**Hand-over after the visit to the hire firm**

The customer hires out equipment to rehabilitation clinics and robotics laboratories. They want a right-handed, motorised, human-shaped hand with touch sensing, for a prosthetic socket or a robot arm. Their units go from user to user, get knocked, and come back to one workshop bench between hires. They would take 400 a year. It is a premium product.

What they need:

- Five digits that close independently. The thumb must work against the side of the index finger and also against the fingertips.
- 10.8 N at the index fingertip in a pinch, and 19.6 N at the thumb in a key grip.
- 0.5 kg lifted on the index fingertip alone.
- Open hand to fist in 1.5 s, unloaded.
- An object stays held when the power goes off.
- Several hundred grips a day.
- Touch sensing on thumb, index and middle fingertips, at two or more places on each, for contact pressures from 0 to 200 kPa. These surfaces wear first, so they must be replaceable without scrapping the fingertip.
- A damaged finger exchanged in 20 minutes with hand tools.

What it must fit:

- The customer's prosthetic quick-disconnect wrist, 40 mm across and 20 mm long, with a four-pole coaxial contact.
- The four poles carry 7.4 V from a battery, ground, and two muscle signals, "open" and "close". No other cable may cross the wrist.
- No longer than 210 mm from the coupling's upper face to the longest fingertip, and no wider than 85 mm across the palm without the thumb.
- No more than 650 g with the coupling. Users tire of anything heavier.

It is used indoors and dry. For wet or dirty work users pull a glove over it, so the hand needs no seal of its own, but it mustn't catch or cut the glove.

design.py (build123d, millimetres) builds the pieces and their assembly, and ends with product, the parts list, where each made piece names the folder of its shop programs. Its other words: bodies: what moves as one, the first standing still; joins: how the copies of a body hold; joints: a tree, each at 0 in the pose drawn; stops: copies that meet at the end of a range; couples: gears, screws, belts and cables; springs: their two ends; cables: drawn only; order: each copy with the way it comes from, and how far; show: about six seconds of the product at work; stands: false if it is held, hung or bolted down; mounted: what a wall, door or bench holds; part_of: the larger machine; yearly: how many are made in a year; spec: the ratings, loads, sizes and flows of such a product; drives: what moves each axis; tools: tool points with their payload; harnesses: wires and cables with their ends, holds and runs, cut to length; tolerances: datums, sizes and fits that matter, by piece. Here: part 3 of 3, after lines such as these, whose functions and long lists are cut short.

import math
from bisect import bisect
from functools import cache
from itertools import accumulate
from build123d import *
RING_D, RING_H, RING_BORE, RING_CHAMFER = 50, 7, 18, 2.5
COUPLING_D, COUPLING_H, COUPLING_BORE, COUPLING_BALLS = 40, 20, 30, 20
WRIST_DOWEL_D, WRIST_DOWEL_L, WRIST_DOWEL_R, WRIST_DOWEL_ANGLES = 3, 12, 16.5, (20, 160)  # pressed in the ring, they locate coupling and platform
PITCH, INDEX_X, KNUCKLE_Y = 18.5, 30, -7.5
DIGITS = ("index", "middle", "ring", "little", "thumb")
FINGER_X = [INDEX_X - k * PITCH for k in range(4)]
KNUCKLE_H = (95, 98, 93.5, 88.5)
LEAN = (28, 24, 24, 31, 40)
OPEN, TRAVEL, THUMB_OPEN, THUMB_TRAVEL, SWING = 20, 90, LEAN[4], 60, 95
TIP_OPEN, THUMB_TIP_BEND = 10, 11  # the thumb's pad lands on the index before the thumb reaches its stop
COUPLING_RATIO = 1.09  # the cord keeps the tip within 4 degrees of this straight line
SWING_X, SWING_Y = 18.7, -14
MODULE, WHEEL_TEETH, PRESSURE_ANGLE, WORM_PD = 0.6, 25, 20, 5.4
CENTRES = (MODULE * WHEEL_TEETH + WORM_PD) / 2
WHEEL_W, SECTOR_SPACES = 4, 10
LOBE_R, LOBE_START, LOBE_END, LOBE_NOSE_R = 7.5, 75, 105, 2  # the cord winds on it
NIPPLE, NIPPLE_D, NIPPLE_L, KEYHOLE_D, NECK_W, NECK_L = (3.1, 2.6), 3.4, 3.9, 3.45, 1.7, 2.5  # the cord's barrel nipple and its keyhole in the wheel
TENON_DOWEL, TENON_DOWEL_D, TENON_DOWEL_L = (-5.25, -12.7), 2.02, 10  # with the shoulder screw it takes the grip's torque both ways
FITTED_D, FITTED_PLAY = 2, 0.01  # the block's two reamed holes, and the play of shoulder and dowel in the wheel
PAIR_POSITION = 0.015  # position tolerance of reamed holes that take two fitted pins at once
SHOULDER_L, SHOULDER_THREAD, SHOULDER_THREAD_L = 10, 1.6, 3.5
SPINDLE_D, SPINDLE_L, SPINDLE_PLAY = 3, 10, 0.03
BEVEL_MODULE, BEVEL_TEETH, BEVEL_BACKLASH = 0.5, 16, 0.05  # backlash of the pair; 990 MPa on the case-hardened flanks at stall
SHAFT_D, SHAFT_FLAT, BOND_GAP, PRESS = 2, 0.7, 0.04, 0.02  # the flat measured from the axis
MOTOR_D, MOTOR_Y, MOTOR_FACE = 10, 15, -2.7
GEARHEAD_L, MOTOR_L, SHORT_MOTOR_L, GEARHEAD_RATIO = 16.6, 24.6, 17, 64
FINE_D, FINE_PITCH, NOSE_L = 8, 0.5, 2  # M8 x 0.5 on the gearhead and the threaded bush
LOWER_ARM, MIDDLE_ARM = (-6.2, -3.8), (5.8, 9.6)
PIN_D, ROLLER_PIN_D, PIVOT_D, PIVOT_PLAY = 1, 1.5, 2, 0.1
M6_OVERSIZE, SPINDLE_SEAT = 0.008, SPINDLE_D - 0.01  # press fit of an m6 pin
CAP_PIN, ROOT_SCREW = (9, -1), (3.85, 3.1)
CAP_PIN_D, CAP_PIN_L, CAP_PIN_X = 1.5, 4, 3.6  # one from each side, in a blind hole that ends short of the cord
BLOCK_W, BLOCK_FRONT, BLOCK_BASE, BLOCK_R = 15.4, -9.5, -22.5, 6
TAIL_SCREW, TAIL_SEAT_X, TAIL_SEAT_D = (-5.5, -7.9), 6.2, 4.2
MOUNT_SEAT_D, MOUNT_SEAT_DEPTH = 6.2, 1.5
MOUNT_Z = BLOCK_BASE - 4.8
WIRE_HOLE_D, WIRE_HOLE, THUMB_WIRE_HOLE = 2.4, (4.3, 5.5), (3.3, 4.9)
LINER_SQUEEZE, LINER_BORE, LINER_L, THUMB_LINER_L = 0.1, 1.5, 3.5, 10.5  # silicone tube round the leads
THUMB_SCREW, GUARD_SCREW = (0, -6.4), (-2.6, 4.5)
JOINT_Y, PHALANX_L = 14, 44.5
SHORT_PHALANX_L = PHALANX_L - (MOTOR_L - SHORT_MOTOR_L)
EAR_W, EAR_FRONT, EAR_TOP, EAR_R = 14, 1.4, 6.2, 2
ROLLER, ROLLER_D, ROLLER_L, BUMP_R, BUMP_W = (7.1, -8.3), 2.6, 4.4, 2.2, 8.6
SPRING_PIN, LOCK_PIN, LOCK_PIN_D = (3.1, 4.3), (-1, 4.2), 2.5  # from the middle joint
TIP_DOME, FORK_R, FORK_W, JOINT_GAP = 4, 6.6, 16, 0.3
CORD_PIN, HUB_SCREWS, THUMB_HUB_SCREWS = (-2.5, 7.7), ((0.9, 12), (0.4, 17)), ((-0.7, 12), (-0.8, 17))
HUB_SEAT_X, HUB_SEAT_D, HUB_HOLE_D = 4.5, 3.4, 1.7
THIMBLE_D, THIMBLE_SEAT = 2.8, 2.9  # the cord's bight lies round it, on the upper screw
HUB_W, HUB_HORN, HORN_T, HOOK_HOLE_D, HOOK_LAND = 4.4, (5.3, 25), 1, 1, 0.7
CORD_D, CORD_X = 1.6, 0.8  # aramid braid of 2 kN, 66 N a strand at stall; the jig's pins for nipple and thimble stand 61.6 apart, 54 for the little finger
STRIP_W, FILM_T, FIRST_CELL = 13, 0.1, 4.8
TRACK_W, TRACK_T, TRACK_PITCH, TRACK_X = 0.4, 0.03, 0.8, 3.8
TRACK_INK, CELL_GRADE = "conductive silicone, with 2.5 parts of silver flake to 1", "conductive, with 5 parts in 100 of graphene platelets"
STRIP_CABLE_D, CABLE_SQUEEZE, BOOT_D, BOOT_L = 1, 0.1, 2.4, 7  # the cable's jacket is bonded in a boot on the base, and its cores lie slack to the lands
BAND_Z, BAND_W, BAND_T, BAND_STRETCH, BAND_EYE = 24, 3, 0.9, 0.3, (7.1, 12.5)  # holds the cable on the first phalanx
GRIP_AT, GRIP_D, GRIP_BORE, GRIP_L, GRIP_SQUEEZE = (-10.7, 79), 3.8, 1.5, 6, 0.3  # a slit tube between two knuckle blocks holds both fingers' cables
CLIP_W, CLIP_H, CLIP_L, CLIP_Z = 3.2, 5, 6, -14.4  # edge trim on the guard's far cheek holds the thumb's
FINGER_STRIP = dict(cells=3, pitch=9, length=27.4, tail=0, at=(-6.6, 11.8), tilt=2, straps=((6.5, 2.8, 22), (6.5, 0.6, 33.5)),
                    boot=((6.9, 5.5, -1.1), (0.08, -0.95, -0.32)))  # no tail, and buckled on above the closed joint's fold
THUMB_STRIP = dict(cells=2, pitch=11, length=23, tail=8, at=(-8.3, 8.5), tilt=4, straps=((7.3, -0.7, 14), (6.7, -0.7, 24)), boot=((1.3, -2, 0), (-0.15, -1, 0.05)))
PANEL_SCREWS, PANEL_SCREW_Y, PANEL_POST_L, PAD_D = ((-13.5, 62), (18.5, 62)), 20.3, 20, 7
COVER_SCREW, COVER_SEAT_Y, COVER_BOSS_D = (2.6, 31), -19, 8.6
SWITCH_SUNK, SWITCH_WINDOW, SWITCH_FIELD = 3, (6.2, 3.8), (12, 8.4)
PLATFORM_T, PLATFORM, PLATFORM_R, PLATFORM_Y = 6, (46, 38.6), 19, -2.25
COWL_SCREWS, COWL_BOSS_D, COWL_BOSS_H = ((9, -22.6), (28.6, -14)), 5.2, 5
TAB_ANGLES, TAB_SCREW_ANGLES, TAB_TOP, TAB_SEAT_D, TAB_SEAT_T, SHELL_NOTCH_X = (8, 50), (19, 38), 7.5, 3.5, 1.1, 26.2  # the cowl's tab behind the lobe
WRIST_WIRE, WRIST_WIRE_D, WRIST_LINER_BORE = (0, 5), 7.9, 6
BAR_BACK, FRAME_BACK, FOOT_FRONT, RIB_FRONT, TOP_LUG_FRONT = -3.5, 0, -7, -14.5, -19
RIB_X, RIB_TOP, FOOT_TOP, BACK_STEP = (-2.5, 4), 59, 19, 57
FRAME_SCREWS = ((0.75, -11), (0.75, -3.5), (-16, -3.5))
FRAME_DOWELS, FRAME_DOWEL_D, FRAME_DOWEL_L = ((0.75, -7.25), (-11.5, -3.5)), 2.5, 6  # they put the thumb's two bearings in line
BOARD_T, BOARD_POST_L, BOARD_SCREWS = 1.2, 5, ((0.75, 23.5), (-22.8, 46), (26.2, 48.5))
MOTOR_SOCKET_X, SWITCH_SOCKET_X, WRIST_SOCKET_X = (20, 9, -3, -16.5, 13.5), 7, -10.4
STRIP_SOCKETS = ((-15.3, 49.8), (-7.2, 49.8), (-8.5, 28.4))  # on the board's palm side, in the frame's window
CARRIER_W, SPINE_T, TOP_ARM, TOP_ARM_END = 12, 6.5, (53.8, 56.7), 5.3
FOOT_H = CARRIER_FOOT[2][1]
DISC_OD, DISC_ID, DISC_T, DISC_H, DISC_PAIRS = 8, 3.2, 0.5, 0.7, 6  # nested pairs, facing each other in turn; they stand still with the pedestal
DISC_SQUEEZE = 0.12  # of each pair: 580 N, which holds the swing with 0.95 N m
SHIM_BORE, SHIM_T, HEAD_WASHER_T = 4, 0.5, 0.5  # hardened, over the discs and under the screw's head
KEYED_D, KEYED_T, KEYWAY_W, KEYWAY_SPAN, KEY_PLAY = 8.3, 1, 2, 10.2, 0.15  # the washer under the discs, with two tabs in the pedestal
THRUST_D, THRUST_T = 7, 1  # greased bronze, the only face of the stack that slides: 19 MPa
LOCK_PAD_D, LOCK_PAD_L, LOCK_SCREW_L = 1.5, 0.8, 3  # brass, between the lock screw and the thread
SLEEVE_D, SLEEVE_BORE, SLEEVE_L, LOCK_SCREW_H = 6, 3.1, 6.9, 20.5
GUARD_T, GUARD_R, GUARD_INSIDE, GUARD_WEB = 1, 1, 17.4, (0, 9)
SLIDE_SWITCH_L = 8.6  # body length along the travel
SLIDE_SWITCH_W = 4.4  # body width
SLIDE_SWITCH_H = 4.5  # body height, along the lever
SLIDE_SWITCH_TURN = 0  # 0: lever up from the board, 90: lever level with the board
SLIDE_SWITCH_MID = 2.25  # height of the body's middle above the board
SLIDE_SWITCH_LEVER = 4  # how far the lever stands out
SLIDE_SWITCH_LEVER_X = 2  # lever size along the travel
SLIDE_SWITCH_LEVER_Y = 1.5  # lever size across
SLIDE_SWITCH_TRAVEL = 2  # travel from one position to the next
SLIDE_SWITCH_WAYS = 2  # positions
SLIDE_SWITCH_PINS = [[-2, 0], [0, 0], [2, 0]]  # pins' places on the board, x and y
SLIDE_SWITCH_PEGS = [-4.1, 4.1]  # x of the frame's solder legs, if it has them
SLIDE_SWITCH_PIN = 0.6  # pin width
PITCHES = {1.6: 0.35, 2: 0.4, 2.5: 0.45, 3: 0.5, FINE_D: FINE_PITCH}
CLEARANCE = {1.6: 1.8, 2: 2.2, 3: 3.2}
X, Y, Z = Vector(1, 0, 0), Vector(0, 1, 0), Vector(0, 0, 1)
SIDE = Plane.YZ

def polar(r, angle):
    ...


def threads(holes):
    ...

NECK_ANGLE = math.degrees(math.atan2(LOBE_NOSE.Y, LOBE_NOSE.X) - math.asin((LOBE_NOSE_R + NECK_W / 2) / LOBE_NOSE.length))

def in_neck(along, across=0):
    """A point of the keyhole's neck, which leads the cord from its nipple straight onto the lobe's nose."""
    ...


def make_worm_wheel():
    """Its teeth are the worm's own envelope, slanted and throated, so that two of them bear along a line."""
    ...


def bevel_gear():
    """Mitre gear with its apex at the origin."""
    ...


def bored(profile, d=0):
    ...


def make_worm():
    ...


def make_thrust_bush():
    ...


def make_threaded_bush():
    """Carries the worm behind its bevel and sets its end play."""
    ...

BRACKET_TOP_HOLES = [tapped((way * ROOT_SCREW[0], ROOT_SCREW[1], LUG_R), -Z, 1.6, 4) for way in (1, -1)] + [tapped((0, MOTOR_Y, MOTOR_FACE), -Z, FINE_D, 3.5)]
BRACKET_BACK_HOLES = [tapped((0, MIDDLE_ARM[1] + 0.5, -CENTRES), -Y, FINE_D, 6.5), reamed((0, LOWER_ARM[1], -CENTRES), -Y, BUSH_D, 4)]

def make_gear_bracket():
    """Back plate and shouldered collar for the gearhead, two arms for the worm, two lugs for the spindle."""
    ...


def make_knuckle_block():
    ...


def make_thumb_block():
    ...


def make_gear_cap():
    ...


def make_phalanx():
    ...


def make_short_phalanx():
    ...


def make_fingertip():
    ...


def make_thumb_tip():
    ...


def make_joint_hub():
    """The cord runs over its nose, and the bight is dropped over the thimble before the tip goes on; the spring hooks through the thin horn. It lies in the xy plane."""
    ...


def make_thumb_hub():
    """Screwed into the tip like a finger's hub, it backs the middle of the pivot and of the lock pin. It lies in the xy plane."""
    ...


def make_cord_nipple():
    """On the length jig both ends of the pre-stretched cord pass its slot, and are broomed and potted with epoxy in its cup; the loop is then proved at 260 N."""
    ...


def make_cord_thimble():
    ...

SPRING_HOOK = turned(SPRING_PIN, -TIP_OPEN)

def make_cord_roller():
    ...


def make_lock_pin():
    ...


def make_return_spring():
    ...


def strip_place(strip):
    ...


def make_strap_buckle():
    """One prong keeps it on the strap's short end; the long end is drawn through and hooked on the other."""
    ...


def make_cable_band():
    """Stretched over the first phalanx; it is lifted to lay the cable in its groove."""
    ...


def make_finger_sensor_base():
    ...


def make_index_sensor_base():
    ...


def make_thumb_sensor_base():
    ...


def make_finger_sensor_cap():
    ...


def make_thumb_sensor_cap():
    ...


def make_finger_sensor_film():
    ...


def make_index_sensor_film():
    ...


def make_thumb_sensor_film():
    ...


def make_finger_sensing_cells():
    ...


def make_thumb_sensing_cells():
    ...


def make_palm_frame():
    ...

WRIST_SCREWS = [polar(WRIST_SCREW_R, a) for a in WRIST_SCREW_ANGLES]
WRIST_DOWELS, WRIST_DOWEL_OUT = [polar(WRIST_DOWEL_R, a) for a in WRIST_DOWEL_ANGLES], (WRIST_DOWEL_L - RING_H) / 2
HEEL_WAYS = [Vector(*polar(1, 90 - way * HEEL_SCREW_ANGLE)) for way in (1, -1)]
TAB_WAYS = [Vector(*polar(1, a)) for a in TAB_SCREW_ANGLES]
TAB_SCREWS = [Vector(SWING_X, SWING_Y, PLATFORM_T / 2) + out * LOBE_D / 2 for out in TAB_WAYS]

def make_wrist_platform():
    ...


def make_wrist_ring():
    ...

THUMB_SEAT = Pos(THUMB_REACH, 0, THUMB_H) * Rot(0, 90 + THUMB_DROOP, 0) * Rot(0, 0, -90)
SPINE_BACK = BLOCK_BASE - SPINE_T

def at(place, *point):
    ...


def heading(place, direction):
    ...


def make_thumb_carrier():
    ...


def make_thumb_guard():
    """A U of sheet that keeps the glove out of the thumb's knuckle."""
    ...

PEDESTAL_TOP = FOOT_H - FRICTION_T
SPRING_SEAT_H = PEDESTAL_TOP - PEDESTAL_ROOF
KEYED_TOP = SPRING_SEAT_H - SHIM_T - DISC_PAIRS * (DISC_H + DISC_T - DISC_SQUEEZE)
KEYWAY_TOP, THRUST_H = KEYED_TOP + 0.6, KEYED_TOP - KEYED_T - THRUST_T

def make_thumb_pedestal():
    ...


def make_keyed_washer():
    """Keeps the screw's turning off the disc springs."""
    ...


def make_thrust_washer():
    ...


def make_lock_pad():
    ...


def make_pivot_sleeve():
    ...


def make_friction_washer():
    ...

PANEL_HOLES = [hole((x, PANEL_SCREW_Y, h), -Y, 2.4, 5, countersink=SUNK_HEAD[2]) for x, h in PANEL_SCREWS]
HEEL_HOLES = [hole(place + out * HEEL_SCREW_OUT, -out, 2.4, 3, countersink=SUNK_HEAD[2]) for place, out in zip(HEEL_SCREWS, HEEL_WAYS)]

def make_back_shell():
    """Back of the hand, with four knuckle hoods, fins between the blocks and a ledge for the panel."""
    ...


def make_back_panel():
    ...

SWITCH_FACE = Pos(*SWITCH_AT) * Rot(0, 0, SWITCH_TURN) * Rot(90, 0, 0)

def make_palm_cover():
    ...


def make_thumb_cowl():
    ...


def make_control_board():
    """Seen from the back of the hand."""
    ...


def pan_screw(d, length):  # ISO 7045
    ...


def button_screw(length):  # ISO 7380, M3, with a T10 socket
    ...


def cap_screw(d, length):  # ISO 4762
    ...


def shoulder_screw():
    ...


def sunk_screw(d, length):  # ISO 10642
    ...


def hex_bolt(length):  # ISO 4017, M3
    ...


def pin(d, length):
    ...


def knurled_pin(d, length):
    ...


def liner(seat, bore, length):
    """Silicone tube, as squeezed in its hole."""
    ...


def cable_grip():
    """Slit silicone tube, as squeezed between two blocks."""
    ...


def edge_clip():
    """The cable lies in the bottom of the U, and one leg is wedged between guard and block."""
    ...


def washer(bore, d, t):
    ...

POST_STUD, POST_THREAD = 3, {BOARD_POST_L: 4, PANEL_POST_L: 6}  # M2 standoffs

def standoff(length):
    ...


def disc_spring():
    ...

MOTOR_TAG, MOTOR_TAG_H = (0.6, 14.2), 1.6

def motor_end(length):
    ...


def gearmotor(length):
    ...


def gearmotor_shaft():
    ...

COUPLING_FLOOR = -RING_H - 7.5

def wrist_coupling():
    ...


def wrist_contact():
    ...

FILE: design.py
def make_slide_switch_body():
    run = SLIDE_SWITCH_TRAVEL * (SLIDE_SWITCH_WAYS - 1)
    with BuildPart() as body:
        with Locations(Location((0, 0, SLIDE_SWITCH_MID), (SLIDE_SWITCH_TURN, 0, 0))):
            Box(SLIDE_SWITCH_L - 0.4, SLIDE_SWITCH_W - 0.4, SLIDE_SWITCH_H)  # base
            with Locations((0, 0, 0.4)):
                Box(SLIDE_SWITCH_L, SLIDE_SWITCH_W, SLIDE_SWITCH_H - 0.8)  # steel frame folded round it
            with Locations((0, 0, SLIDE_SWITCH_H / 2)):
                Box(SLIDE_SWITCH_LEVER_X + run + 0.2, SLIDE_SWITCH_LEVER_Y + 0.2, 2, mode=Mode.SUBTRACT)
        with Locations(*[(x, y, -1.2) for x, y in SLIDE_SWITCH_PINS]):
            Box(SLIDE_SWITCH_PIN, 0.4, 4)
        for x in SLIDE_SWITCH_PEGS:
            with Locations((x, 0, -1)):
                Box(0.3, 1.1, 4)
    return body.part


def make_slide_switch_lever():
    with BuildPart() as lever:
        with Locations(Location((-SLIDE_SWITCH_TRAVEL * (SLIDE_SWITCH_WAYS - 1) / 2, 0, SLIDE_SWITCH_MID), (SLIDE_SWITCH_TURN, 0, 0))):
            with Locations((0, 0, SLIDE_SWITCH_H / 2 - 0.95)):
                Box(SLIDE_SWITCH_LEVER_X, SLIDE_SWITCH_LEVER_Y, SLIDE_SWITCH_LEVER + 0.95, align=(Align.CENTER, Align.CENTER, Align.MIN))
    return lever.part


# ======== Where everything stands

HAND = Pos(0, 0, RING_H + COUPLING_H)
SWING_AXIS = HAND * Pos(SWING_X, SWING_Y)
LENGTHS = [SHORT_PHALANX_L if name == "little" else PHALANX_L for name in DIGITS]
BLOCKS = [HAND * Pos(x, KNUCKLE_Y, h) for x, h in zip(FINGER_X, KNUCKLE_H)] + [SWING_AXIS * THUMB_SEAT]
LINKS = [place * Rot(lean, 0, 0) for place, lean in zip(BLOCKS, LEAN)]
JOINTS = [link * Pos(0, JOINT_Y, length) for link, length in zip(LINKS, LENGTHS)]
BENDS = [TIP_OPEN + COUPLING_RATIO * (lean - OPEN) for lean in LEAN[:4]] + [THUMB_TIP_BEND]
TIPS = [joint * Rot(bend, 0, 0) for joint, bend in zip(JOINTS, BENDS)]
WORM_TURNS = [WHEEL_TEETH * (lean - OPEN) for lean in LEAN]
WORMS = [link * Pos(0, 0, -CENTRES) * Rot(-90, 0, 0) for link in LINKS]
MOTORS = [link * Pos(0, MOTOR_Y) for link in LINKS]
LONG, SENSING = (0, 1, 2, 4), (0, 1, 4)
KINDS, TRACK_SIDES, CABLE_SIDES = (FINGER_STRIP, FINGER_STRIP, THUMB_STRIP), (-1, 1, 1), (-1, 1, -1)
STRIPS = [TIPS[k] * strip_place(kind) for k, kind in zip(SENSING, KINDS)]
FLIPS = [Pos() if side > 0 else Pos(0, 0, FILM_T) * Rot(0, 180, 0) for side in TRACK_SIDES]
CELL_PLACES = [strip * Pos(0, 0, FILM_T + TRACK_T) * flip for strip, flip in zip(STRIPS, FLIPS)]
BANDS = [LINKS[k] * Pos(0, 0, BAND_Z) * Rot(0, 90 - 90 * side, 0) for k, side in zip(SENSING, CABLE_SIDES)]
GRIP = HAND * Pos(INDEX_X - PITCH / 2, *GRIP_AT)
CLIP = BLOCKS[4] * Pos(-(GUARD_INSIDE + GUARD_T) / 2, GUARD_WEB[0] - STRIP_CABLE_D / 2, CLIP_Z)
CELLS = [kind["cells"] for kind in KINDS]
FLAT = Location(SIDE)
TO_THUMB, TO_PALM, TO_BACK, TO_WRIST = Rot(0, 90, 0), Rot(90, 0, 0), Rot(-90, 0, 0), Rot(180, 0, 0)
BOARD_PLACE = HAND * Location(Plane((0, FRAME_BACK + BOARD_POST_L, 0), x_dir=-X, z_dir=Y))
SWITCH = HAND * SWITCH_FACE * Pos(0, 0, -SWITCH_SUNK - SLIDE_SWITCH_H) * Rot(0, 0, 180)
DISC_STEP = DISC_H + DISC_T - DISC_SQUEEZE
DISCS = [SWING_AXIS * Pos(0, 0, SPRING_SEAT_H - SHIM_T + DISC_SQUEEZE / 2 - (k + 0.5) * DISC_STEP) * Rot(180 * (k + 1), 0, 0) * Pos(0, 0, (way * (-1) ** k * DISC_T - DISC_H) / 2)
         for k in range(DISC_PAIRS) for way in (-1, 1)]
LOCK = SWING_AXIS * Pos(-1.5, 0, LOCK_SCREW_H) * Rot(0, -90, 0)
ROLLER_PIN_L, SPRING_PIN_L, CORD_PIN_L = 8, 10, 13


def across(place, y, z, length):
    """A pin centred across a digit."""
    return place * Pos(-length / 2, y, z) * TO_THUMB


if __name__ == "__main__":
    wheel, bracket, worm, bevel, thrust_bush, threaded_bush = make_worm_wheel(), make_gear_bracket(), make_worm(), bevel_gear(), make_thrust_bush(), make_threaded_bush()
    knuckle_block, gear_cap, phalanx, fingertip, hub = make_knuckle_block(), make_gear_cap(), make_phalanx(), make_fingertip(), make_joint_hub()
    roller, spring, motor, shaft = make_cord_roller(), make_return_spring(), gearmotor(MOTOR_L), gearmotor_shaft()
    cap, cells, buckle, band = make_finger_sensor_cap(), make_finger_sensing_cells(), make_strap_buckle(), make_cable_band()
    assembly = Compound(children=[
        HAND * make_wrist_platform(),  # Wrist platform-1
        HAND * make_palm_frame(),  # Palm frame-1
        HAND * make_wrist_ring(),  # Wrist ring-1
        HAND * wrist_coupling(),  # Wrist coupling-1
        HAND * wrist_contact(),  # Wrist contact-1
        *[HAND * Pos(x, y, COUPLING_FLOOR) * TO_WRIST * cap_screw(3, 20) for x, y in WRIST_SCREWS],  # Wrist screw
        *[HAND * Pos(x, y, -RING_H - WRIST_DOWEL_OUT) * pin(WRIST_DOWEL_D, WRIST_DOWEL_L) for x, y in WRIST_DOWELS],  # Wrist dowel
        *[HAND * Pos(x, y, PLATFORM_T - FRAME_DOWEL_L / 2) * pin(FRAME_DOWEL_D, FRAME_DOWEL_L) for x, y in FRAME_DOWELS],  # Frame dowel
        *[HAND * Pos(x, y) * TO_WRIST * sunk_screw(3, 12) for x, y in FRAME_SCREWS],  # Frame screw
        HAND * make_thumb_cowl(),  # Thumb cowl-1
        *[HAND * Pos(x, y, PLATFORM_T) * TO_WRIST * bored([(1.5, -4), (1.5, 0)], 2) for x, y in COWL_SCREWS],  # Cowl insert
        *[HAND * Pos(x, y) * TO_WRIST * sunk_screw(2, 10) for x, y in COWL_SCREWS],  # Cowl screw
        *[HAND * Location(Plane(place + out * TAB_SEAT_T, z_dir=out)) * pan_screw(1.6, 5) for place, out in zip(TAB_SCREWS, TAB_WAYS)],  # Tab screw
        HAND * make_palm_cover(),  # Palm cover-1
        HAND * Pos(COVER_SCREW[0], COVER_SEAT_Y, COVER_SCREW[1]) * TO_PALM * button_screw(10),  # Cover screw-1
        SWITCH * make_slide_switch_body(),  # Switch-1
        SWITCH * make_slide_switch_lever(),  # Switch slider-1
        HAND * make_back_shell(),  # Back shell-1
        HAND * make_back_panel(),  # Back panel-1
        *[HAND * Pos(x, BAR_BACK, h) * TO_BACK * standoff(PANEL_POST_L) for x, h in PANEL_SCREWS],  # Panel post
        *[HAND * Location(Plane(h["at"], z_dir=-h["along"])) * sunk_screw(2, 8) for h in PANEL_HOLES],  # Panel screw
        *[HAND * Location(Plane(h["at"], z_dir=-h["along"])) * sunk_screw(2, 6) for h in HEEL_HOLES],  # Heel screw
        BOARD_PLACE * make_control_board(),  # Control board-1
        *[HAND * Pos(x, FRAME_BACK, h) * TO_BACK * standoff(BOARD_POST_L) for x, h in BOARD_SCREWS],  # Board post
        *[BOARD_PLACE * Pos(-x, h, BOARD_T) * pan_screw(2, 4) for x, h in BOARD_SCREWS],  # Board screw
        SWING_AXIS * make_thumb_pedestal(),  # Thumb pedestal-1
        SWING_AXIS * Pos(0, 0, PEDESTAL_TOP) * make_friction_washer(),  # Friction washer-1
        SWING_AXIS * Pos(0, 0, SPRING_SEAT_H - SHIM_T) * washer(SHIM_BORE, DISC_OD, SHIM_T),  # Roof shim-1
        *[place * disc_spring() for place in DISCS],  # Disc spring
        SWING_AXIS * Pos(0, 0, KEYED_TOP - KEYED_T) * make_keyed_washer(),  # Keyed washer-1
        SWING_AXIS * Pos(0, 0, THRUST_H) * make_thrust_washer(),  # Thrust washer-1
        SWING_AXIS * Pos(0, 0, THRUST_H - HEAD_WASHER_T) * washer(CLEARANCE[3], THRUST_D, HEAD_WASHER_T),  # Head washer-1
        SWING_AXIS * Pos(0, 0, THRUST_H - HEAD_WASHER_T) * TO_WRIST * cap_screw(3, 18),  # Friction screw-1
        LOCK * make_lock_pad(),  # Lock pad-1
        LOCK * Pos(0, 0, LOCK_PAD_L + LOCK_SCREW_L) * pan_screw(2, LOCK_SCREW_L),  # Lock screw-1
        SWING_AXIS * make_thumb_carrier(),  # Thumb carrier-1
        SWING_AXIS * Pos(0, 0, TOP_ARM[1]) * make_pivot_sleeve(),  # Pivot sleeve-1
        SWING_AXIS * Pos(0, 0, TOP_ARM[1] + SLEEVE_L) * hex_bolt(10),  # Pivot bolt-1
        BLOCKS[4] * make_thumb_block(),  # Thumb block-1
        BLOCKS[4] * make_thumb_guard(),  # Thumb guard-1
        BLOCKS[4] * Pos(*THUMB_SCREW, SPINE_BACK) * TO_WRIST * sunk_screw(3, 12),  # Thumb block screw-1
        BLOCKS[4] * Pos(*GUARD_SCREW, SPINE_BACK) * TO_WRIST * sunk_screw(2, 10),  # Guard screw-1
        *[place * knuckle_block for place in BLOCKS[:4]],  # Knuckle block
        *[place * Pos(0, BLOCK_FRONT + MOUNT_SEAT_DEPTH, MOUNT_Z) * TO_PALM * button_screw(12) for place in BLOCKS[:4]],  # Digit screw
        *[place * Pos(*WIRE_HOLE, BLOCK_BASE) * liner(WIRE_HOLE_D, LINER_BORE, LINER_L) for place in BLOCKS[:4]],  # Finger grommet
        BLOCKS[4] * Pos(*THUMB_WIRE_HOLE, SPINE_BACK) * liner(WIRE_HOLE_D, LINER_BORE, THUMB_LINER_L),  # Thumb grommet-1
        HAND * Pos(*WRIST_WIRE) * liner(WRIST_WIRE_D, WRIST_LINER_BORE, PLATFORM_T),  # Wrist grommet-1
        *[place * FLAT * wheel for place in BLOCKS],  # Worm wheel
        *[place * Pos(TAIL_SEAT_X, *TAIL_SCREW) * TO_THUMB * shoulder_screw() for place in BLOCKS],  # Wheel screw
        *[across(place, *TENON_DOWEL, TENON_DOWEL_L) * pin(TENON_DOWEL_D, TENON_DOWEL_L) for place in BLOCKS],  # Wheel dowel
        *[place * FLAT * Pos(*NIPPLE) * Rot(0, 0, NECK_ANGLE - 90) * make_cord_nipple() for place in BLOCKS[:4]],  # Cord nipple
        *[link * bracket for link in LINKS],  # Gear bracket
        *[across(link, 0, 0, SPINDLE_L) * pin(SPINDLE_D + M6_OVERSIZE, SPINDLE_L) for link in LINKS],  # Spindle
        *[place * thrust_bush for place in WORMS],  # Thrust bush
        *[place * threaded_bush for place in WORMS],  # Threaded bush
        *[place * Rot(0, 0, turn) * worm for place, turn in zip(WORMS, WORM_TURNS)],  # Worm
        *[place * Rot(0, 0, turn) * Pos(0, 0, MOTOR_Y) * TO_WRIST * bevel for place, turn in zip(WORMS, WORM_TURNS)],  # Bevel gear
        *[place * Rot(0, 0, turn + 180 / BEVEL_TEETH) * Pos(0, 0, -CENTRES) * bevel for place, turn in zip(MOTORS, WORM_TURNS)],  # Bevel gear
        *[MOTORS[k] * motor for k in LONG],  # Gearmotor
        *[MOTORS[k] * Rot(0, 0, WORM_TURNS[k] + 180 / BEVEL_TEETH) * shaft for k in LONG],  # Gearmotor shaft
        MOTORS[3] * gearmotor(SHORT_MOTOR_L),  # Short gearmotor-1
        MOTORS[3] * Rot(0, 0, WORM_TURNS[3] + 180 / BEVEL_TEETH) * shaft,  # Short gearmotor shaft-1
        *[link * gear_cap for link in LINKS],  # Gear cap
        *[link * Pos(side * CAP_PIN_X, *CAP_PIN) * Rot(0, 90 * side, 0) * knurled_pin(CAP_PIN_D, CAP_PIN_L) for link in LINKS for side in (1, -1)],  # Cap pin
        *[LINKS[k] * phalanx for k in LONG],  # Phalanx
        LINKS[3] * make_short_phalanx(),  # Short phalanx-1
        *[link * Pos(side * ROOT_SCREW[0], ROOT_SCREW[1], EAR_TOP) * pan_screw(1.6, 6) for link in LINKS for side in (1, -1)],  # Root screw
        *[link * Pos(0, ROLLER[0], length + ROLLER[1]) * TO_THUMB * roller for link, length in zip(LINKS[:4], LENGTHS)],  # Cord roller
        *[across(link, ROLLER[0], length + ROLLER[1], ROLLER_PIN_L) * knurled_pin(ROLLER_PIN_D, ROLLER_PIN_L) for link, length in zip(LINKS[:4], LENGTHS)],  # Roller pin
        *[across(joint, *SPRING_PIN, SPRING_PIN_L) * knurled_pin(PIN_D, SPRING_PIN_L) for joint in JOINTS[:4]],  # Anchor pin
        *[across(tip, 0, 0, FORK_W) * knurled_pin(PIVOT_D, FORK_W) for tip in TIPS],  # Pivot pin
        *[tip * fingertip for tip in TIPS[:4]],  # Fingertip
        *[tip * FLAT * hub for tip in TIPS[:4]],  # Joint hub
        *[tip * Pos(HUB_SEAT_X, *place) * TO_THUMB * cap_screw(1.6, 10) for tip, places in zip(TIPS, [*4 * [HUB_SCREWS], THUMB_HUB_SCREWS]) for place in places],  # Hub screw
        *[tip * Pos(0, *HUB_SCREWS[1]) * TO_THUMB * make_cord_thimble() for tip in TIPS[:4]],  # Cord thimble
        *[across(tip, *CORD_PIN, CORD_PIN_L) * knurled_pin(PIN_D, CORD_PIN_L) for tip in TIPS[:4]],  # Cord pin
        *[tip * Location(Plane((0, HUB_HORN[0], HUB_HORN[1] - 0.1), z_dir=Vector(0, *SPRING_HOOK) - Vector(0, *HUB_HORN))) * spring for tip in TIPS[:4]],  # Return spring
        TIPS[4] * make_thumb_tip(),  # Thumb tip-1
        TIPS[4] * FLAT * make_thumb_hub(),  # Thumb hub-1
        JOINTS[4] * Pos(0, *LOCK_PIN) * TO_THUMB * make_lock_pin(),  # Lock pin-1
        STRIPS[0] * make_index_sensor_base(),  # Index sensor base-1
        STRIPS[1] * make_finger_sensor_base(),  # Finger sensor base-1
        STRIPS[2] * make_thumb_sensor_base(),  # Thumb sensor base-1
        *[TIPS[k] * Pos(0, *seat[1:]) * Rot(0, 90 - 90 * side, 0) * Pos(seat[0], 0) * FLAT * buckle for k, kind, side in zip(SENSING, KINDS, TRACK_SIDES) for seat in kind["straps"]],  # Strap buckle
        STRIPS[0] * make_index_sensor_film(),  # Index sensor film-1
        STRIPS[1] * make_finger_sensor_film(),  # Finger sensor film-1
        STRIPS[2] * make_thumb_sensor_film(),  # Thumb sensor film-1
        *[place * cells for place in CELL_PLACES[:2]],  # Finger sensing cells
        CELL_PLACES[2] * make_thumb_sensing_cells(),  # Thumb sensing cells-1
        *[place * band for place in BANDS],  # Cable band
        GRIP * cable_grip(),  # Cable grip-1
        CLIP * edge_clip(),  # Edge clip-1
        *[strip * Pos(0, 0, FILM_T) * cap for strip in STRIPS[:2]],  # Finger sensor cap
        STRIPS[2] * Pos(0, 0, FILM_T) * make_thumb_sensor_cap(),  # Thumb sensor cap-1
    ])


# ======== The product

def made(material, finish, *names, **more):
    return {name: {"folder": name.lower().replace(" ", "_"), "material": material, "finish": finish, **more} for name in names}


def thread(male, d, start, end):
    return {"male": male, "d": d, "pitch": PITCHES[d], "from": [0, 0, start], "to": [0, 0, end]}


def post(length):
    return {"bought": f"male-female hexagon standoff M2 x {length} + {POST_STUD}, 4 across flats, brass", "material": "brass", "finish": "brass",
            "threads": [thread(True, 2, 0, -POST_STUD), thread(False, 2, length, length - POST_THREAD[length])]}


def drive_unit(name, watts, grams):
    unit = f"DC gear motor 10 mm, 4.5 V {watts} W, with planetary gearbox {GEARHEAD_RATIO}:1"
    return {name: {"bought": unit, "material": "steel", "finish": "blackened steel", "grams": grams, "threads": [thread(True, FINE_D, MOTOR_FACE, MOTOR_FACE - NOSE_L)]},
            f"{name} shaft": {"bought": unit, "material": "steel", "finish": "steel", "grams": 0.3}}


OLIVE, BEIGE, BLASTED = "#737553 plastic", "#bdb284 plastic", "#a6a4a4 anodised"
WRIST_UNIT = "prosthetic quick-disconnect wrist adapter 40 mm with 4-pole coaxial socket"
SWITCH_UNIT = "slide switch SPDT, 8.6 x 4.4, 2 mm travel, lever 4"
PIECES = {
    **made("aluminium 6061-T6", BLASTED, "Wrist platform", "Palm frame", "Knuckle block", "Thumb block"),
    **made("aluminium 7075-T6", BLASTED, "Thumb carrier"),
    **made("aluminium 7075-T6", "aluminium", "Gear bracket", threads=threads(BRACKET_TOP_HOLES + BRACKET_BACK_HOLES)),
    **made("aluminium 6061-T6", "#4b4b4e anodised", "Wrist ring"),
    **made("aluminium 5052-H32", BLASTED, "Thumb guard"),
    **made("stainless steel 303", "stainless steel", "Thumb pedestal", "Pivot sleeve", "Cord nipple", "Cord thimble"),
    **made("alloy steel 42CrMo4", "steel", "Worm"),
    **made("phosphor bronze", "bronze", "Worm wheel", "Thrust bush", "Thrust washer"),
    **made("phosphor bronze", "bronze", "Threaded bush", threads=[thread(True, FINE_D, *MIDDLE_ARM)]),
    **made("brass C360", "brass", "Lock pin", "Lock pad"),
    **made("acetal (POM)", "white plastic", "Cord roller", "Thumb hub"),
    **made("phenolic laminate", "brown plastic", "Friction washer"),
    **made("PA6", OLIVE, "Gear cap", "Phalanx", "Short phalanx", "Fingertip", "Thumb tip", "Joint hub"),  # the nylon is translucent
    **made("PA12", BEIGE, "Palm cover", "Back shell", "Thumb cowl"),
    **made("PA12", "#8f9898 plastic", "Back panel"),
    **made("spring steel", "steel", "Return spring", "Keyed washer"),
    **made("FR4", "black plastic", "Control board"),
    **made("silicone", "clear", *[f"{digit} sensor {layer}" for digit in ("Finger", "Thumb") for layer in ("base", "film", "cap")], "Index sensor base", "Index sensor film", "Cable band"),
    **made("silicone", "black rubber", "Finger sensing cells", "Thumb sensing cells", grade=CELL_GRADE),
    **made("PET", "clear", "Strap buckle"),
    **drive_unit("Gearmotor", 1.5, 15),
    **drive_unit("Short gearmotor", 0.75, 12),
    "Wrist coupling": {"bought": WRIST_UNIT, "material": "steel", "finish": "blackened steel", "grams": 120},
    "Wrist contact": {"bought": WRIST_UNIT, "material": "PBT", "finish": "black plastic", "grams": 5},
    "Switch": {"bought": SWITCH_UNIT, "material": "steel", "finish": "blackened steel", "grams": 0.37},
    "Switch slider": {"bought": SWITCH_UNIT, "material": "pom", "finish": "black plastic", "grams": 0.04},
    "Disc spring": {"bought": f"disc spring {DISC_OD} x {DISC_ID} x {DISC_T}, 357 N", "material": "spring steel 51CrV4", "finish": "blackened steel", "grams": 0.17, "flexible": True},
    "Roof shim": {"bought": f"shim ring DIN 988 {SHIM_BORE} x {DISC_OD} x {SHIM_T}, hardened spring steel", "material": "spring steel", "finish": "steel"},
    "Bevel gear": {"bought": f"mitre gear module {BEVEL_MODULE}, {BEVEL_TEETH} teeth, {SHAFT_D} mm D-bore, case-hardened 58 HRC", "material": "case-hardening steel 16MnCr5", "finish": "blackened steel", "grams": 0.7},
    "Spindle": {"bought": "hardened dowel pin 3 m6 x 10, steel, ISO 8734", "material": "steel", "finish": "steel"},
    "Wheel dowel": {"bought": f"hardened and ground dowel pin {TENON_DOWEL_D} x {TENON_DOWEL_L}, oversize, steel", "material": "steel", "finish": "steel"},
    "Wheel screw": {"bought": f"precision shoulder screw {FITTED_D} x {SHOULDER_L}, M{SHOULDER_THREAD}, hexagon socket, hardened stainless steel", "material": "stainless steel 420", "finish": "stainless steel",
                    "threads": [thread(True, SHOULDER_THREAD, -SHOULDER_L, -SHOULDER_L - SHOULDER_THREAD_L)]},
    **{name: {"bought": f"knurled pin {d} x {length}, straight knurl at one end, hardened stainless steel", "material": "stainless steel 420", "finish": "stainless steel"} for name, d, length in (
        ("Cap pin", CAP_PIN_D, CAP_PIN_L), ("Roller pin", ROLLER_PIN_D, ROLLER_PIN_L), ("Anchor pin", PIN_D, SPRING_PIN_L), ("Cord pin", PIN_D, CORD_PIN_L), ("Pivot pin", PIVOT_D, FORK_W))},
    **{f"{place} grommet": {"bought": f"silicone tube {seat + LINER_SQUEEZE:g} x {bore}, cut to {length}", "material": "silicone", "finish": "black rubber"} for place, seat, bore, length in (
        ("Finger", WIRE_HOLE_D, LINER_BORE, LINER_L), ("Thumb", WIRE_HOLE_D, LINER_BORE, THUMB_LINER_L), ("Wrist", WRIST_WIRE_D, WRIST_LINER_BORE, PLATFORM_T))},
    "Cable grip": {"bought": f"silicone tube {GRIP_D} x {GRIP_BORE}, cut to {GRIP_L} and slit", "material": "silicone", "finish": "clear"},
    "Edge clip": {"bought": f"silicone U edge trim {CLIP_W} x {CLIP_H} for {GUARD_T} mm sheet, cut to {CLIP_L}", "material": "silicone", "finish": "clear"},
    "Panel post": post(PANEL_POST_L),
    "Board post": post(BOARD_POST_L),
    **{name: {"bought": size, "finish": "brass" if "INSERT" in size else "stainless steel"} for name, size in {
        "Wrist screw": "ISO4762 M3x20", "Frame screw": "ISO10642 M3x12", "Cowl screw": "ISO10642 M2x10", "Cowl insert": "INSERT M2x4", "Cover screw": "ISO7380 M3x10",
        "Panel screw": "ISO10642 M2x8", "Heel screw": "ISO10642 M2x6", "Board screw": "ISO7045 M2x4", "Friction screw": "ISO4762 M3x18", "Lock screw": f"ISO7045 M2x{LOCK_SCREW_L}",
        "Pivot bolt": "ISO4017 M3x10", "Thumb block screw": "ISO10642 M3x12", "Guard screw": "ISO10642 M2x10", "Digit screw": "ISO7380 M3x12", "Head washer": "ISO7089 M3",
        "Root screw": "ISO7045 M1.6x6", "Hub screw": "ISO4762 M1.6x10", "Tab screw": "ISO7045 M1.6x5",
        "Wrist dowel": f"ISO2338 {WRIST_DOWEL_D}x{WRIST_DOWEL_L}", "Frame dowel": f"ISO2338 {FRAME_DOWEL_D}x{FRAME_DOWEL_L}"}.items()},
}


def put(names, place=None, direction=None, travel=30):
    step = {"put": [names] if isinstance(names, str) else names}
    return {**step, "from": heading(place, direction), "travel": travel} if place is not None else step


def copies(piece, count):
    return [f"{piece}-{n + 1}" for n in range(count)]


def own(k, piece):
    """Digit k's copy of a piece that comes in two lengths."""
    return f"{piece}-{LONG.index(k) + 1}" if k in LONG else f"Short {piece.lower()}-1"


# Gears and bushes are packed with molybdenum grease; the friction of the worm's thrust faces adds to that of its thread, and locks it.
TORQUE_CONSTANT, GEARHEAD_EFFICIENCY, BEVEL_EFFICIENCY, WORM_EFFICIENCY = 3.04e-3, 0.73, 0.92, 0.425  # N m an ampere; the worm with its bearings at a friction of 0.08
TORQUE_AN_AMP = TORQUE_CONSTANT * GEARHEAD_RATIO * WHEEL_TEETH * GEARHEAD_EFFICIENCY * BEVEL_EFFICIENCY * WORM_EFFICIENCY
CHOP_VOLTS, SHUNT_OHMS, MOTOR_AMPS, SPEEDS = 0.2, (0.22, 0.22, 0.22, 0.47, 0.2), (0.47, 0.47, 0.47, 0.23, 0.47), (79, 79, 79, 66, 79)

bodies = {"palm": ["Palm frame-1"], "switch": ["Switch slider-1"],
          "thumb carrier": ["Thumb carrier-1", "Thumb block-1", "Thumb guard-1", "Thumb block screw-1", "Guard screw-1", "Worm wheel-5", "Wheel screw-5", "Pivot sleeve-1",
                            "Pivot bolt-1", "Friction screw-1", "Head washer-1", "Thrust washer-1", "Lock pad-1", "Lock screw-1", "Wheel dowel-5", "Thumb grommet-1", "Edge clip-1"]}
joints = [{"name": "thumb swing", "type": "hinge", "on": "palm", "moves": "thumb carrier", "at": at(SWING_AXIS, 0, 0, FOOT_H), "axis": -Z, "range": [0, SWING],
           "holds_by": ["Friction washer-1", "Thumb carrier-1"]},
          {"name": "switch", "type": "slide", "on": "palm", "moves": "switch", "at": SWITCH.position, "axis": heading(SWITCH, X), "range": [0, SLIDE_SWITCH_TRAVEL],
           "holds_by": ["Switch-1", "Switch slider-1"]}]
joins = [["Thumb pedestal-1", "Wrist platform-1", "press"], ["Switch-1", "Palm cover-1", "glue"], ["Wrist grommet-1", "Wrist platform-1", "press"], ["Edge clip-1", "Thumb guard-1", "clamp"],
         *[[dowel, "Wrist ring-1", "press"] for dowel in copies("Wrist dowel", 2)], *[[dowel, "Wrist platform-1", "press"] for dowel in copies("Frame dowel", 2)],
         *[[name, "Thumb carrier-1", "glue"] for name in ("Pivot bolt-1", "Lock screw-1")],  # threadlocker
         *[[insert, "Thumb cowl-1", "press"] for insert in copies("Cowl insert", 2)]]  # knurled, and set with heat
stops = [{"joint": "thumb swing", "at": angle, "between": ["Thumb carrier-1", "Palm frame-1"]} for angle in (0, SWING)]
couples, drives, springs, cords, digit_steps, strip_steps = [], [], [], [], [], []

for k, digit in enumerate(DIGITS):
    n, link, tip = k + 1, LINKS[k], TIPS[k]
    tube, case, output = own(k, "Phalanx"), own(k, "Gearmotor"), own(k, "Gearmotor shaft")
    seat = "Thumb block-1" if digit == "thumb" else f"Knuckle block-{n}"
    root_screws, cap_pins, hub_screws = ([f"{piece}-{2 * n - 1}", f"{piece}-{2 * n}"] for piece in ("Root screw", "Cap pin", "Hub screw"))
    reach = [0, THUMB_TRAVEL] if digit == "thumb" else [OPEN - LEAN[k], OPEN + TRAVEL - LEAN[k]]
    bodies[digit] = [tube, case, *root_screws, *cap_pins, *[f"{piece}-{n}" for piece in ("Gear bracket", "Spindle", "Thrust bush", "Threaded bush", "Gear cap")]]
    bodies[f"{digit} worm"] = [f"Worm-{n}", f"Bevel gear-{n}"]
    bodies[f"{digit} motor"] = [output, f"Bevel gear-{n + 5}"]
    joints += [{"name": digit, "type": "hinge", "on": "thumb carrier" if digit == "thumb" else "palm", "moves": digit, "at": link.position, "axis": heading(link, X), "range": reach},
               {"name": f"{digit} worm", "type": "hinge", "on": digit, "moves": f"{digit} worm", "at": WORMS[k].position, "axis": heading(link, Y)},
               {"name": f"{digit} motor", "type": "hinge", "on": digit, "moves": f"{digit} motor", "at": MOTORS[k].position, "axis": heading(link, Z)}]
    couples += [{"follows": f"{digit} worm", "drive": digit, "ratio": WHEEL_TEETH, "between": [f"Worm-{n}", f"Worm wheel-{n}"]},
                {"follows": f"{digit} motor", "drive": f"{digit} worm", "ratio": 1, "between": [f"Bevel gear-{n + 5}", f"Bevel gear-{n}"]}]  # "motor" is the gearhead's output
    stops += [{"joint": digit, "at": angle, "between": [f"Gear bracket-{n}", seat]} for angle in reach]
    drives.append({"joint": digit, "by": [case, output], "rated": round(TORQUE_AN_AMP * MOTOR_AMPS[k], 2), "peak": round(TORQUE_AN_AMP * CHOP_VOLTS / SHUNT_OHMS[k], 2), "speed": SPEEDS[k]})
    joins += [[f"Wheel dowel-{n}", seat, "press"], [f"Thrust bush-{n}", f"Gear bracket-{n}", "press"], [f"Spindle-{n}", f"Gear bracket-{n}", "press"], *[[name, f"Gear cap-{n}", "press"] for name in cap_pins]]
    joins += [[f"Bevel gear-{n}", f"Worm-{n}", "glue"], [f"Bevel gear-{n + 5}", output, "glue"]]  # retaining compound; the flats carry the torque
    joins += [[screwed, f"Gear bracket-{n}", "glue"] for screwed in (f"Threaded bush-{n}", case)]  # threadlocker, once end play and mesh are set
    joins += [[f"Wheel screw-{n}", seat, "glue"], *[[name, f"Gear bracket-{n}", "glue"] for name in root_screws]]  # threadlocker
    wheel_steps = [put(f"Worm wheel-{n}", link, Z - 0.3 * Y)] if digit == "thumb" else [
        {"group": f"{digit} wheel", "steps": [put(f"Worm wheel-{n}"), put(f"Cord nipple-{n}", link, X)]}, put(f"@{digit} wheel", link, Z - 0.3 * Y)]
    steps = [put(f"Gear bracket-{n}"), *[put(f"{piece}-{n}", link, Y) for piece in ("Thrust bush", "Worm", "Threaded bush", "Bevel gear")], put(f"Bevel gear-{n + 5}", link, Y),
             put([case, output], link, Z), *wheel_steps, put(f"Spindle-{n}", link, X), put(tube, link, Z, 50),
             put(root_screws, link, Z, 50), put(f"Gear cap-{n}", link, -Z), put(cap_pins[0], link, X), put(cap_pins[1], link, -X),
             put(seat, BLOCKS[k], -Z), put(f"Wheel screw-{n}", link, X), put(f"Wheel dowel-{n}", link, -X)]
    if digit == "thumb":
        bodies[digit] += ["Thumb tip-1", "Thumb hub-1", *hub_screws, "Pivot pin-5", "Lock pin-1"]
        joins += [["Pivot pin-5", "Thumb tip-1", "press"], ["Lock pin-1", "Thumb tip-1", "press"], ["Thumb grommet-1", "Thumb carrier-1", "press"]]
        steps += [{"group": "thumb tip", "steps": [put("Thumb tip-1"), put("Thumb hub-1", tip, -Z), put(hub_screws, tip, X)]}, put("@thumb tip", tip, Z),
                  put("Pivot pin-5", tip, X), put("Lock pin-1", tip, X), put("Thumb guard-1", BLOCKS[k], -Z), put("Thumb carrier-1", BLOCKS[k], -Z),
                  put(["Thumb block screw-1", "Guard screw-1"], BLOCKS[k], -Z), put("Thumb grommet-1", BLOCKS[k], -Z)]
    else:
        end = f"{digit} tip"
        bodies[digit] += [f"Cord roller-{n}", f"Roller pin-{n}", f"Anchor pin-{n}"]
        bodies[end] = [*hub_screws, *[f"{piece}-{n}" for piece in ("Fingertip", "Joint hub", "Pivot pin", "Cord pin", "Cord thimble", "Return spring")]]
        joints.append({"name": end, "type": "hinge", "on": digit, "moves": end, "at": tip.position, "axis": X, "range": [COUPLING_RATIO * a for a in reach]})
        couples.append({"follows": end, "drive": digit, "ratio": COUPLING_RATIO, "cable": True})
        springs.append({"copy": f"Return spring-{n}", "from": [digit, at(tip, 0, SPRING_HOOK[0], SPRING_HOOK[1] + PIN_D / 2)], "to": [end, at(tip, 0, *HUB_HORN)]})
        joins += [[f"Roller pin-{n}", tube, "press"], [f"Anchor pin-{n}", tube, "press"], [f"Pivot pin-{n}", f"Fingertip-{n}", "press"], [f"Cord pin-{n}", f"Fingertip-{n}", "press"],
                  [f"Finger grommet-{n}", seat, "press"]]
        steps += [put(f"Finger grommet-{n}", BLOCKS[k], -Z), put(f"Cord roller-{n}", link, -Y), put(f"Roller pin-{n}", link, X), put(f"Anchor pin-{n}", link, X),
                  {"group": f"{digit} hub", "steps": [put(f"Joint hub-{n}"), put(f"Cord thimble-{n}", tip, X), put(f"Return spring-{n}", tip, X)]}, put(f"@{digit} hub", tip, Z),
                  put(f"Fingertip-{n}", tip, Z, 40), put(hub_screws, tip, X), put(f"Cord pin-{n}", tip, X), put(f"Pivot pin-{n}", tip, X)]
        behind_roller, on_lobe, bight = ROLLER[0] + (ROLLER_D + CORD_D) / 2, LOBE_R + CORD_D / 2, tip * Pos(HUB_W / 2 - CORD_X, *HUB_SCREWS[1])
        nose = BLOCKS[k] * Pos(0, *polar(LOBE_R - LOBE_NOSE_R, LOBE_START))
        for side in (1, -1):
            way = [("palm", BLOCKS[k], in_neck(NIPPLE_D / 2 - 0.5), polar(1, NECK_ANGLE)), ("palm", nose, polar(LOBE_NOSE_R + CORD_D / 2, OPEN), polar(1, OPEN + 90)),
                   (digit, link, (on_lobe - 0.6, 10), (0.1, 1)), (digit, link, (behind_roller, LENGTHS[k] + ROLLER[1]), (0, 1)),
                   (end, tip, (CORD_PIN[0] - (PIN_D + CORD_D) / 2, CORD_PIN[1]), (0.25, 1)), (end, tip, (-2.05 + 0.3 * side, 12.6), (0.35 + 0.15 * side, 1))]
            turn = [[end, at(bight, 0, *polar((THIMBLE_D + CORD_D) / 2, angle)), heading(tip, (0, *polar(1, angle + 90 * side)))] for angle in ((-70, 0, 90) if side > 0 else (180, 90))]
            cords.append({"d": CORD_D, "finish": "#3a3a3a fabric", "through": [[on, at(place, side * CORD_X, *point), heading(place, (0, *to))] for on, place, point, to in way] + turn})
    digit_steps.append({"group": f"{digit} module", "steps": steps})

STRIP_NAMES = ("Index", "Finger", "Thumb")
for s, (k, name) in enumerate(zip(SENSING, STRIP_NAMES)):
    kind, n, on, holder = ("Thumb", 1, "thumb", "Thumb tip-1") if name == "Thumb" else ("Finger", s + 1, f"{DIGITS[k]} tip", f"Fingertip-{k + 1}")
    pad, sheet, cells, cover, band = f"{name} sensor base-1", f"{name} sensor film-1", f"{kind} sensing cells-{n}", f"{kind} sensor cap-{n}", f"Cable band-{s + 1}"
    buckles = copies("Strap buckle", 6)[2 * s:2 * s + 2]
    bodies[on] += [pad, sheet, cells, cover, *buckles]
    bodies[DIGITS[k]].append(band)
    joins += [[pad, holder, "clamp"], [band, own(k, "Phalanx"), "clamp"]]
    joins += [[layer, sheet, "glue"] for layer in (pad, cover, cells)]  # bedded in uncured silicone, the cells on the wet tracks, and drawn flat
    strip_steps += [{"group": f"{DIGITS[k]} strip", "steps": [put(pad), *[put(layer, STRIPS[s], Z, 10) for layer in (sheet, cells, cover)], {"put": buckles, "in_place": "threaded"}]},
                    {"put": [band], "in_place": "opened"}, {"put": [f"@{DIGITS[k]} strip"], "in_place": "tied"}]

order = [put("Wrist platform-1"), put("Wrist grommet-1", HAND, Z), put(copies("Frame dowel", 2), HAND, Z), put("Thumb pedestal-1", HAND, Z), put("Friction washer-1", HAND, Z),
         {"group": "cowl", "steps": [put("Thumb cowl-1"), put(copies("Cowl insert", 2), HAND, -Z)]}, put("@cowl", HAND, Z), put(copies("Cowl screw", 2), HAND, -Z),
         *[put(f"Tab screw-{n + 1}", HAND, out) for n, out in enumerate(TAB_WAYS)], digit_steps[4], put("@thumb module", HAND, Z),
         put("Palm frame-1", HAND, Z, 70), put(copies("Frame screw", 3), HAND, -Z), put("Pivot sleeve-1", HAND, Z), put("Pivot bolt-1", HAND, Z),
         *[put(name, HAND, -Z) for name in ("Roof shim-1", *copies("Disc spring", len(DISCS)), "Keyed washer-1", "Thrust washer-1", "Head washer-1", "Friction screw-1")],
         put("Lock pad-1", HAND, -X, 5), put("Lock screw-1", HAND, -X, 5),
         {"group": "ring", "steps": [put("Wrist ring-1"), put(copies("Wrist dowel", 2), HAND, Z)]}, put("@ring", HAND, -Z),
         put(["Wrist coupling-1", "Wrist contact-1"], HAND, -Z), put(copies("Wrist screw", 3), HAND, -Z, 40),
         put(copies("Board post", 3), HAND, Y), put(copies("Panel post", 2), HAND, Y), put("Control board-1", HAND, Y), put(copies("Board screw", 3), HAND, Y),
         *[step for k in range(4) for step in (digit_steps[k], put(f"@{DIGITS[k]} module", HAND, -Y, 70), put(f"Digit screw-{k + 1}", HAND, -Y))],
         *strip_steps, put("Edge clip-1", BLOCKS[4], -Y, CLIP_H), put("Cable grip-1", HAND, -Y),
         {"group": "palm cover", "steps": [put("Palm cover-1"), put(["Switch-1", "Switch slider-1"], SWITCH, -Z, 12)]}, put("@palm cover", HAND, -Y), put("Cover screw-1", HAND, -Y),
         put("Back shell-1", HAND, Y, 40), put("Back panel-1", HAND, Y), put(copies("Panel screw", 2), HAND, Y),
         *[put(f"Heel screw-{n + 1}", HAND, out) for n, out in enumerate(HEEL_WAYS)]]

# Supply: 7.4 V from the socket's protected battery through the wrist contact and J7, two pins and two AWG26 a pole; 4 A fuse; 2.1 A at rated torque, 4.2 A for the moment of stall.
# Rails: 7.4 V behind a P-MOSFET, whose gate the slide switch (J6) pulls down, so that the switch cuts all drives; 3.3 V, 60 mA for the controller.
# Motors: one DRV8833 bridge each, on two PWM pins, through J1 to J5 and AWG32. They run free on the full 7.4 V; the bridges chop at 0.91 A, the thumb's at 1 A, the little finger's at 0.43 A.
# The worms lock themselves; stall current, on the work or on a stop, stands for encoders and cuts the motor.
# Sensors: two skin electrodes in the socket reach the controller through J7. Each tactile strip plugs into J8 to J10 under the palm cover; the controller feeds one cell at a time
# with 3.3 V and reads it on the common return, so that no cable passes by the wrist coupling.
LEAD_ON_MOTOR, KNUCKLE_LOOP, SWING_LOOP, LEAD_TO_BOARD = (29, 29, 29, 21, 29), (45, 45, 45, 45, 51), 33, (29, 27, 22, 19, 26)  # cut lengths
LEAD_WAY, LEAD_TAPE_Z = (3.6, 10.3), 15
LEAD_COLOURS = ("brown", "orange", "grey", "violet", "black")


def run(*way):
    return [list(step) if isinstance(step, Vector) else step for step in way]


harnesses = []
for k, digit in enumerate(DIGITS):
    n, link, seat, x, case = k + 1, LINKS[k], BLOCKS[k], MOTOR_SOCKET_X[k], own(k, "Gearmotor")
    rear = motor_end(MOTOR_L - PHALANX_L + LENGTHS[k])
    holds = {"tape": {"by": "tape", "on": case, "after": case, "at": at(link, *LEAD_WAY, LEAD_TAPE_Z), "along": heading(link, -Z)}}
    inside = ["motor", LEAD_ON_MOTOR[k], at(link, *LEAD_WAY, rear - 3), "tape", KNUCKLE_LOOP[k], at(link, 4.6, 8.6, 7), at(link, 5.85, 6, 0), at(seat, 5.85, 3, -9)]
    if digit == "thumb":
        holds |= {"seat": {"by": "Thumb grommet-1", "after": "Thumb grommet-1", "at": at(seat, *THUMB_WIRE_HOLE, SPINE_BACK + THUMB_LINER_L / 2), "along": heading(seat, -Z)},
                  "post": {"tie": "Palm frame-1", "at": at(HAND, RIB_X[1] + 1, -3, 17), "along": -Z}}
        onward = [SWING_LOOP, at(HAND, 6, -16, 34), at(HAND, 7, -10, 26), "post", LEAD_TO_BOARD[k], at(HAND, 8, 1, 10), at(HAND, x, 7.7, 13)]
    else:
        holds["seat"] = {"by": f"Finger grommet-{n}", "after": f"Finger grommet-{n}", "at": at(seat, *WIRE_HOLE, BLOCK_BASE + LINER_L / 2), "along": -Z}
        onward = [LEAD_TO_BOARD[k]]
    harnesses.append({"name": f"{digit.capitalize()} motor", "after": "Digit screw-4", "holds": holds, "runs": [run(*inside, "seat", *onward, "board")],
                      "ends": {"motor": {"on": case, "by": "lead", "at": at(link, *MOTOR_TAG, rear + 0.9), "out": heading(link, (0.6, -0.8, 0)), "row": heading(link, (0.8, 0.6, 0)), "pitch": 0.8},
                               "board": {"board": "Control board-1", "ref": f"J{n}", "fitted_in_place": True, "keyed": f"{LEAD_COLOURS[k]} second lead"}},
                      "wires": [[f"M{n}A", "motor.1", "board.1", "AWG32 red silicone", MOTOR_AMPS[k]], [f"M{n}B", "motor.2", "board.2", f"AWG32 {LEAD_COLOURS[k]} silicone", MOTOR_AMPS[k]]]})
harnesses += [
    {"name": "Wrist", "after": "Board screw-3", "runs": [run("wrist", 33, at(HAND, *WRIST_WIRE, PLATFORM_T / 2), "board")],
     "ends": {"wrist": {"on": "Wrist contact-1", "by": "lead", "at": at(HAND, 0, 3, -RING_H), "out": Z, "row": -X, "pitch": 1.2}, "board": {"board": "Control board-1", "ref": "J7", "fitted_in_place": True}},
     "wires": [[name, f"wrist.{p}", f"board.{p}", f"AWG26 {colour} silicone", amps]
               for p, (name, colour, amps) in enumerate((("EMG_OPEN", "white", 0.01), ("EMG_CLOSE", "yellow", 0.01), *2 * [("GND", "black", 1.1)], *2 * [("+BATT", "red", 1.1)]), 1)]},
    {"name": "Switch", "after": "Cover screw-1", "runs": [run("switch", 40, at(HAND, -9, -4, 17), at(HAND, -4, 1.5, 15), at(HAND, 4, 3, 11), "board")],
     "ends": {"switch": {"on": "Switch-1", "by": "solder", "at": at(SWITCH, 1, -0.2, -2.5), "out": Z, "row": heading(SWITCH, -X), "pitch": 2, "after": "Switch-1"},
              "board": {"board": "Control board-1", "ref": "J6", "keyed": "blue leads"}},
     "wires": [["ON", "switch.1", "board.1", "AWG32 blue silicone", 0.01], ["GND", "switch.2", "board.2", "AWG32 blue silicone", 0.01]]}]

CORE_COLOURS = ("black", "brown", "red", "orange")
STRIP_RUNS = ((38, 44, 43, 13, 36), (38, 47, 43, 13, 36), (30, 43, 46, 28, 30))  # cut lengths
for s, (k, kind, name, side, lengths, (x, h)) in enumerate(zip(SENSING, KINDS, STRIP_NAMES, TRACK_SIDES, STRIP_RUNS, STRIP_SOCKETS)):
    digit, strip, tip, link, seat, lane, pad = DIGITS[k], STRIPS[s], TIPS[k], LINKS[k], BLOCKS[k], 1.1 * s, f"{name} sensor base-1"
    start, out = (Vector(side * u, v, w) for u, v, w in kind["boot"])
    holds = {"boot": {"by": pad, "at": at(strip, *start + out.normalized() * BOOT_L / 2), "along": heading(strip, out)},
             "band": {"by": f"Cable band-{s + 1}", "at": at(BANDS[s], *BAND_EYE, 0), "along": heading(link, -Z)}}
    if digit == "thumb":  # down the far flank, in a loose loop across the swing, and behind the frame's post
        holds |= {"knuckle": {"by": "Edge clip-1", "at": CLIP.position, "along": heading(seat, -Z)},
                  "post": {"tie": "Palm frame-1", "at": at(HAND, RIB_X[1] + 0.6, -2, 39), "along": -Z}}
        points = [[at(link, -2.5, 5.2, 31)], [at(link, -8.8, 0.5, 3)], [at(HAND, 14, -2, 47), at(HAND, 9, 0, 55)], [at(HAND, 1.5, 2, 31)], [at(HAND, -11, -13, 22)]]
        splice = {"at": at(HAND, -5.5, -7, 25.5), "along": Vector(-0.2, -0.85, -0.4)}
    else:  # down the flank past both pivots, between the blocks, and over the frame's rib
        holds |= {"knuckle": {"by": "Cable grip-1", "at": at(GRIP, -side * STRIP_CABLE_D / 2, 0, 0), "along": -Z},
                  "post": {"tie": "Palm frame-1", "at": at(HAND, RIB_X[0] - 0.6, -12.6 + lane, 51), "along": -Z}}
        points = [[at(tip, side * 8.6, 0.5, 0)], [at(link, side * 8.3, 0, 2)], [at(HAND, 20.3 - lane, -14, 71), at(HAND, 14, -17.3, 66.2 + lane), at(HAND, 3.5, -12.6 + lane, 60.6)], [], [at(HAND, -17 + 4 * s, -9, 40)]]
        splice = {"at": at(HAND, -7, -12.6 + 3 * s, 39), "along": Vector(-0.5, 0, -0.85)}
    via = [step for hold, length, way in zip([*list(holds)[1:], "splice", "board"], lengths, points) for step in (length, *way, hold)]
    nets = list(zip(["TOUCH", *[f"{digit[0].upper()}{CELLS[s] - c}" for c in range(CELLS[s])]], CORE_COLOURS))
    harnesses.append({"name": f"{digit.capitalize()} strip", "after": "Cable grip-1", "holds": holds, "runs": [run("strip", BOOT_L / 2, "boot", *via)],
                      "ends": {"strip": {"on": pad, "by": "mould", "at": at(strip, *start), "out": heading(strip, out)},
                               "splice": {"by": "splice", **splice},  # to a ready-crimped lead, under shrink sleeve
                               "board": {"board": "Control board-1", "ref": f"J{s + 8}", "keyed": f"{LEAD_COLOURS[k]} sleeve"}},
                      "cables": [{"kind": f"{len(nets)}xAWG40 grey silicone flex cable", "d": STRIP_CABLE_D, "from": "strip", "to": "splice",
                                  "cores": [[net, str(p), str(p), colour, 0.001] for p, (net, colour) in enumerate(nets, 1)]}],
                      "wires": [[net, f"splice.{p}", f"board.{p}", f"AWG32 {colour} PTFE", 0.001] for p, (net, colour) in enumerate(nets, 1)]})


def hole_pair(*points):
    """Two reamed holes that must line up with those of the next piece."""
    return {"features": [{"at": point, "size": "H7", "position": PAIR_POSITION} for point in points]}


CHEEK_X = (WHEEL_W + TENON_DOWEL_L) / 4
tolerances = {"Worm wheel": hole_pair((*TAIL_SCREW, 0), (*TENON_DOWEL, 0)),
              **dict.fromkeys(("Knuckle block", "Thumb block"), hole_pair(*[(way * CHEEK_X, *place) for place in (TAIL_SCREW, TENON_DOWEL) for way in (1, -1)]))}


def grip(*angles):
    return dict(zip(DIGITS, angles))


product = {
    "name": "I-LIMB hand with tactile strips",
    "yearly": 400,
    "pieces": PIECES,
    "bodies": bodies,
    "joins": joins,
    "joints": joints,
    "stops": stops,
    "couples": couples,
    "drives": drives,
    "springs": springs,
    "cables": cords,
    "harnesses": harnesses,
    "order": order,
    "tolerances": tolerances,
    "tools": [{"on": "Fingertip-1", "at": at(TIPS[0], 0, -4, 34), "payload_kg": 0.5}],
    "show": [{"move": grip(80, 84, 84, 78), "seconds": 1.2}, {"move": {"index": 45}, "seconds": 0.5}, {"move": {"thumb": 58}, "seconds": 0.8}, {"move": grip(0, 0, 0, 0, 0), "seconds": 1.2},
             {"move": {"thumb swing": 88}, "seconds": 0.8}, {"move": grip(35, 40, 50, 50, 27), "seconds": 1}, {"move": {**grip(0, 0, 0, 0, 0), "thumb swing": 0}, "seconds": 1.2}],
    "stands": False,
    "mounted": ["Wrist coupling-1"],
    "part_of": "robot arm or prosthetic socket",
    "spec": {"grams": 510,
             "volts": 7.4,
             "loads": [{"on": "Fingertip-1", "newtons": 10.8, "way": heading(TIPS[0], Y), "at": at(TIPS[0], 0, -4, 34)},  # precision grip
                       {"on": "Thumb tip-1", "newtons": 19.6, "way": heading(TIPS[4], Y), "at": at(TIPS[4], 0, -5, 28)},  # key grip
                       *[{"joint": drive["joint"], "newton_metres": drive["peak"]} for drive in drives]]},
}
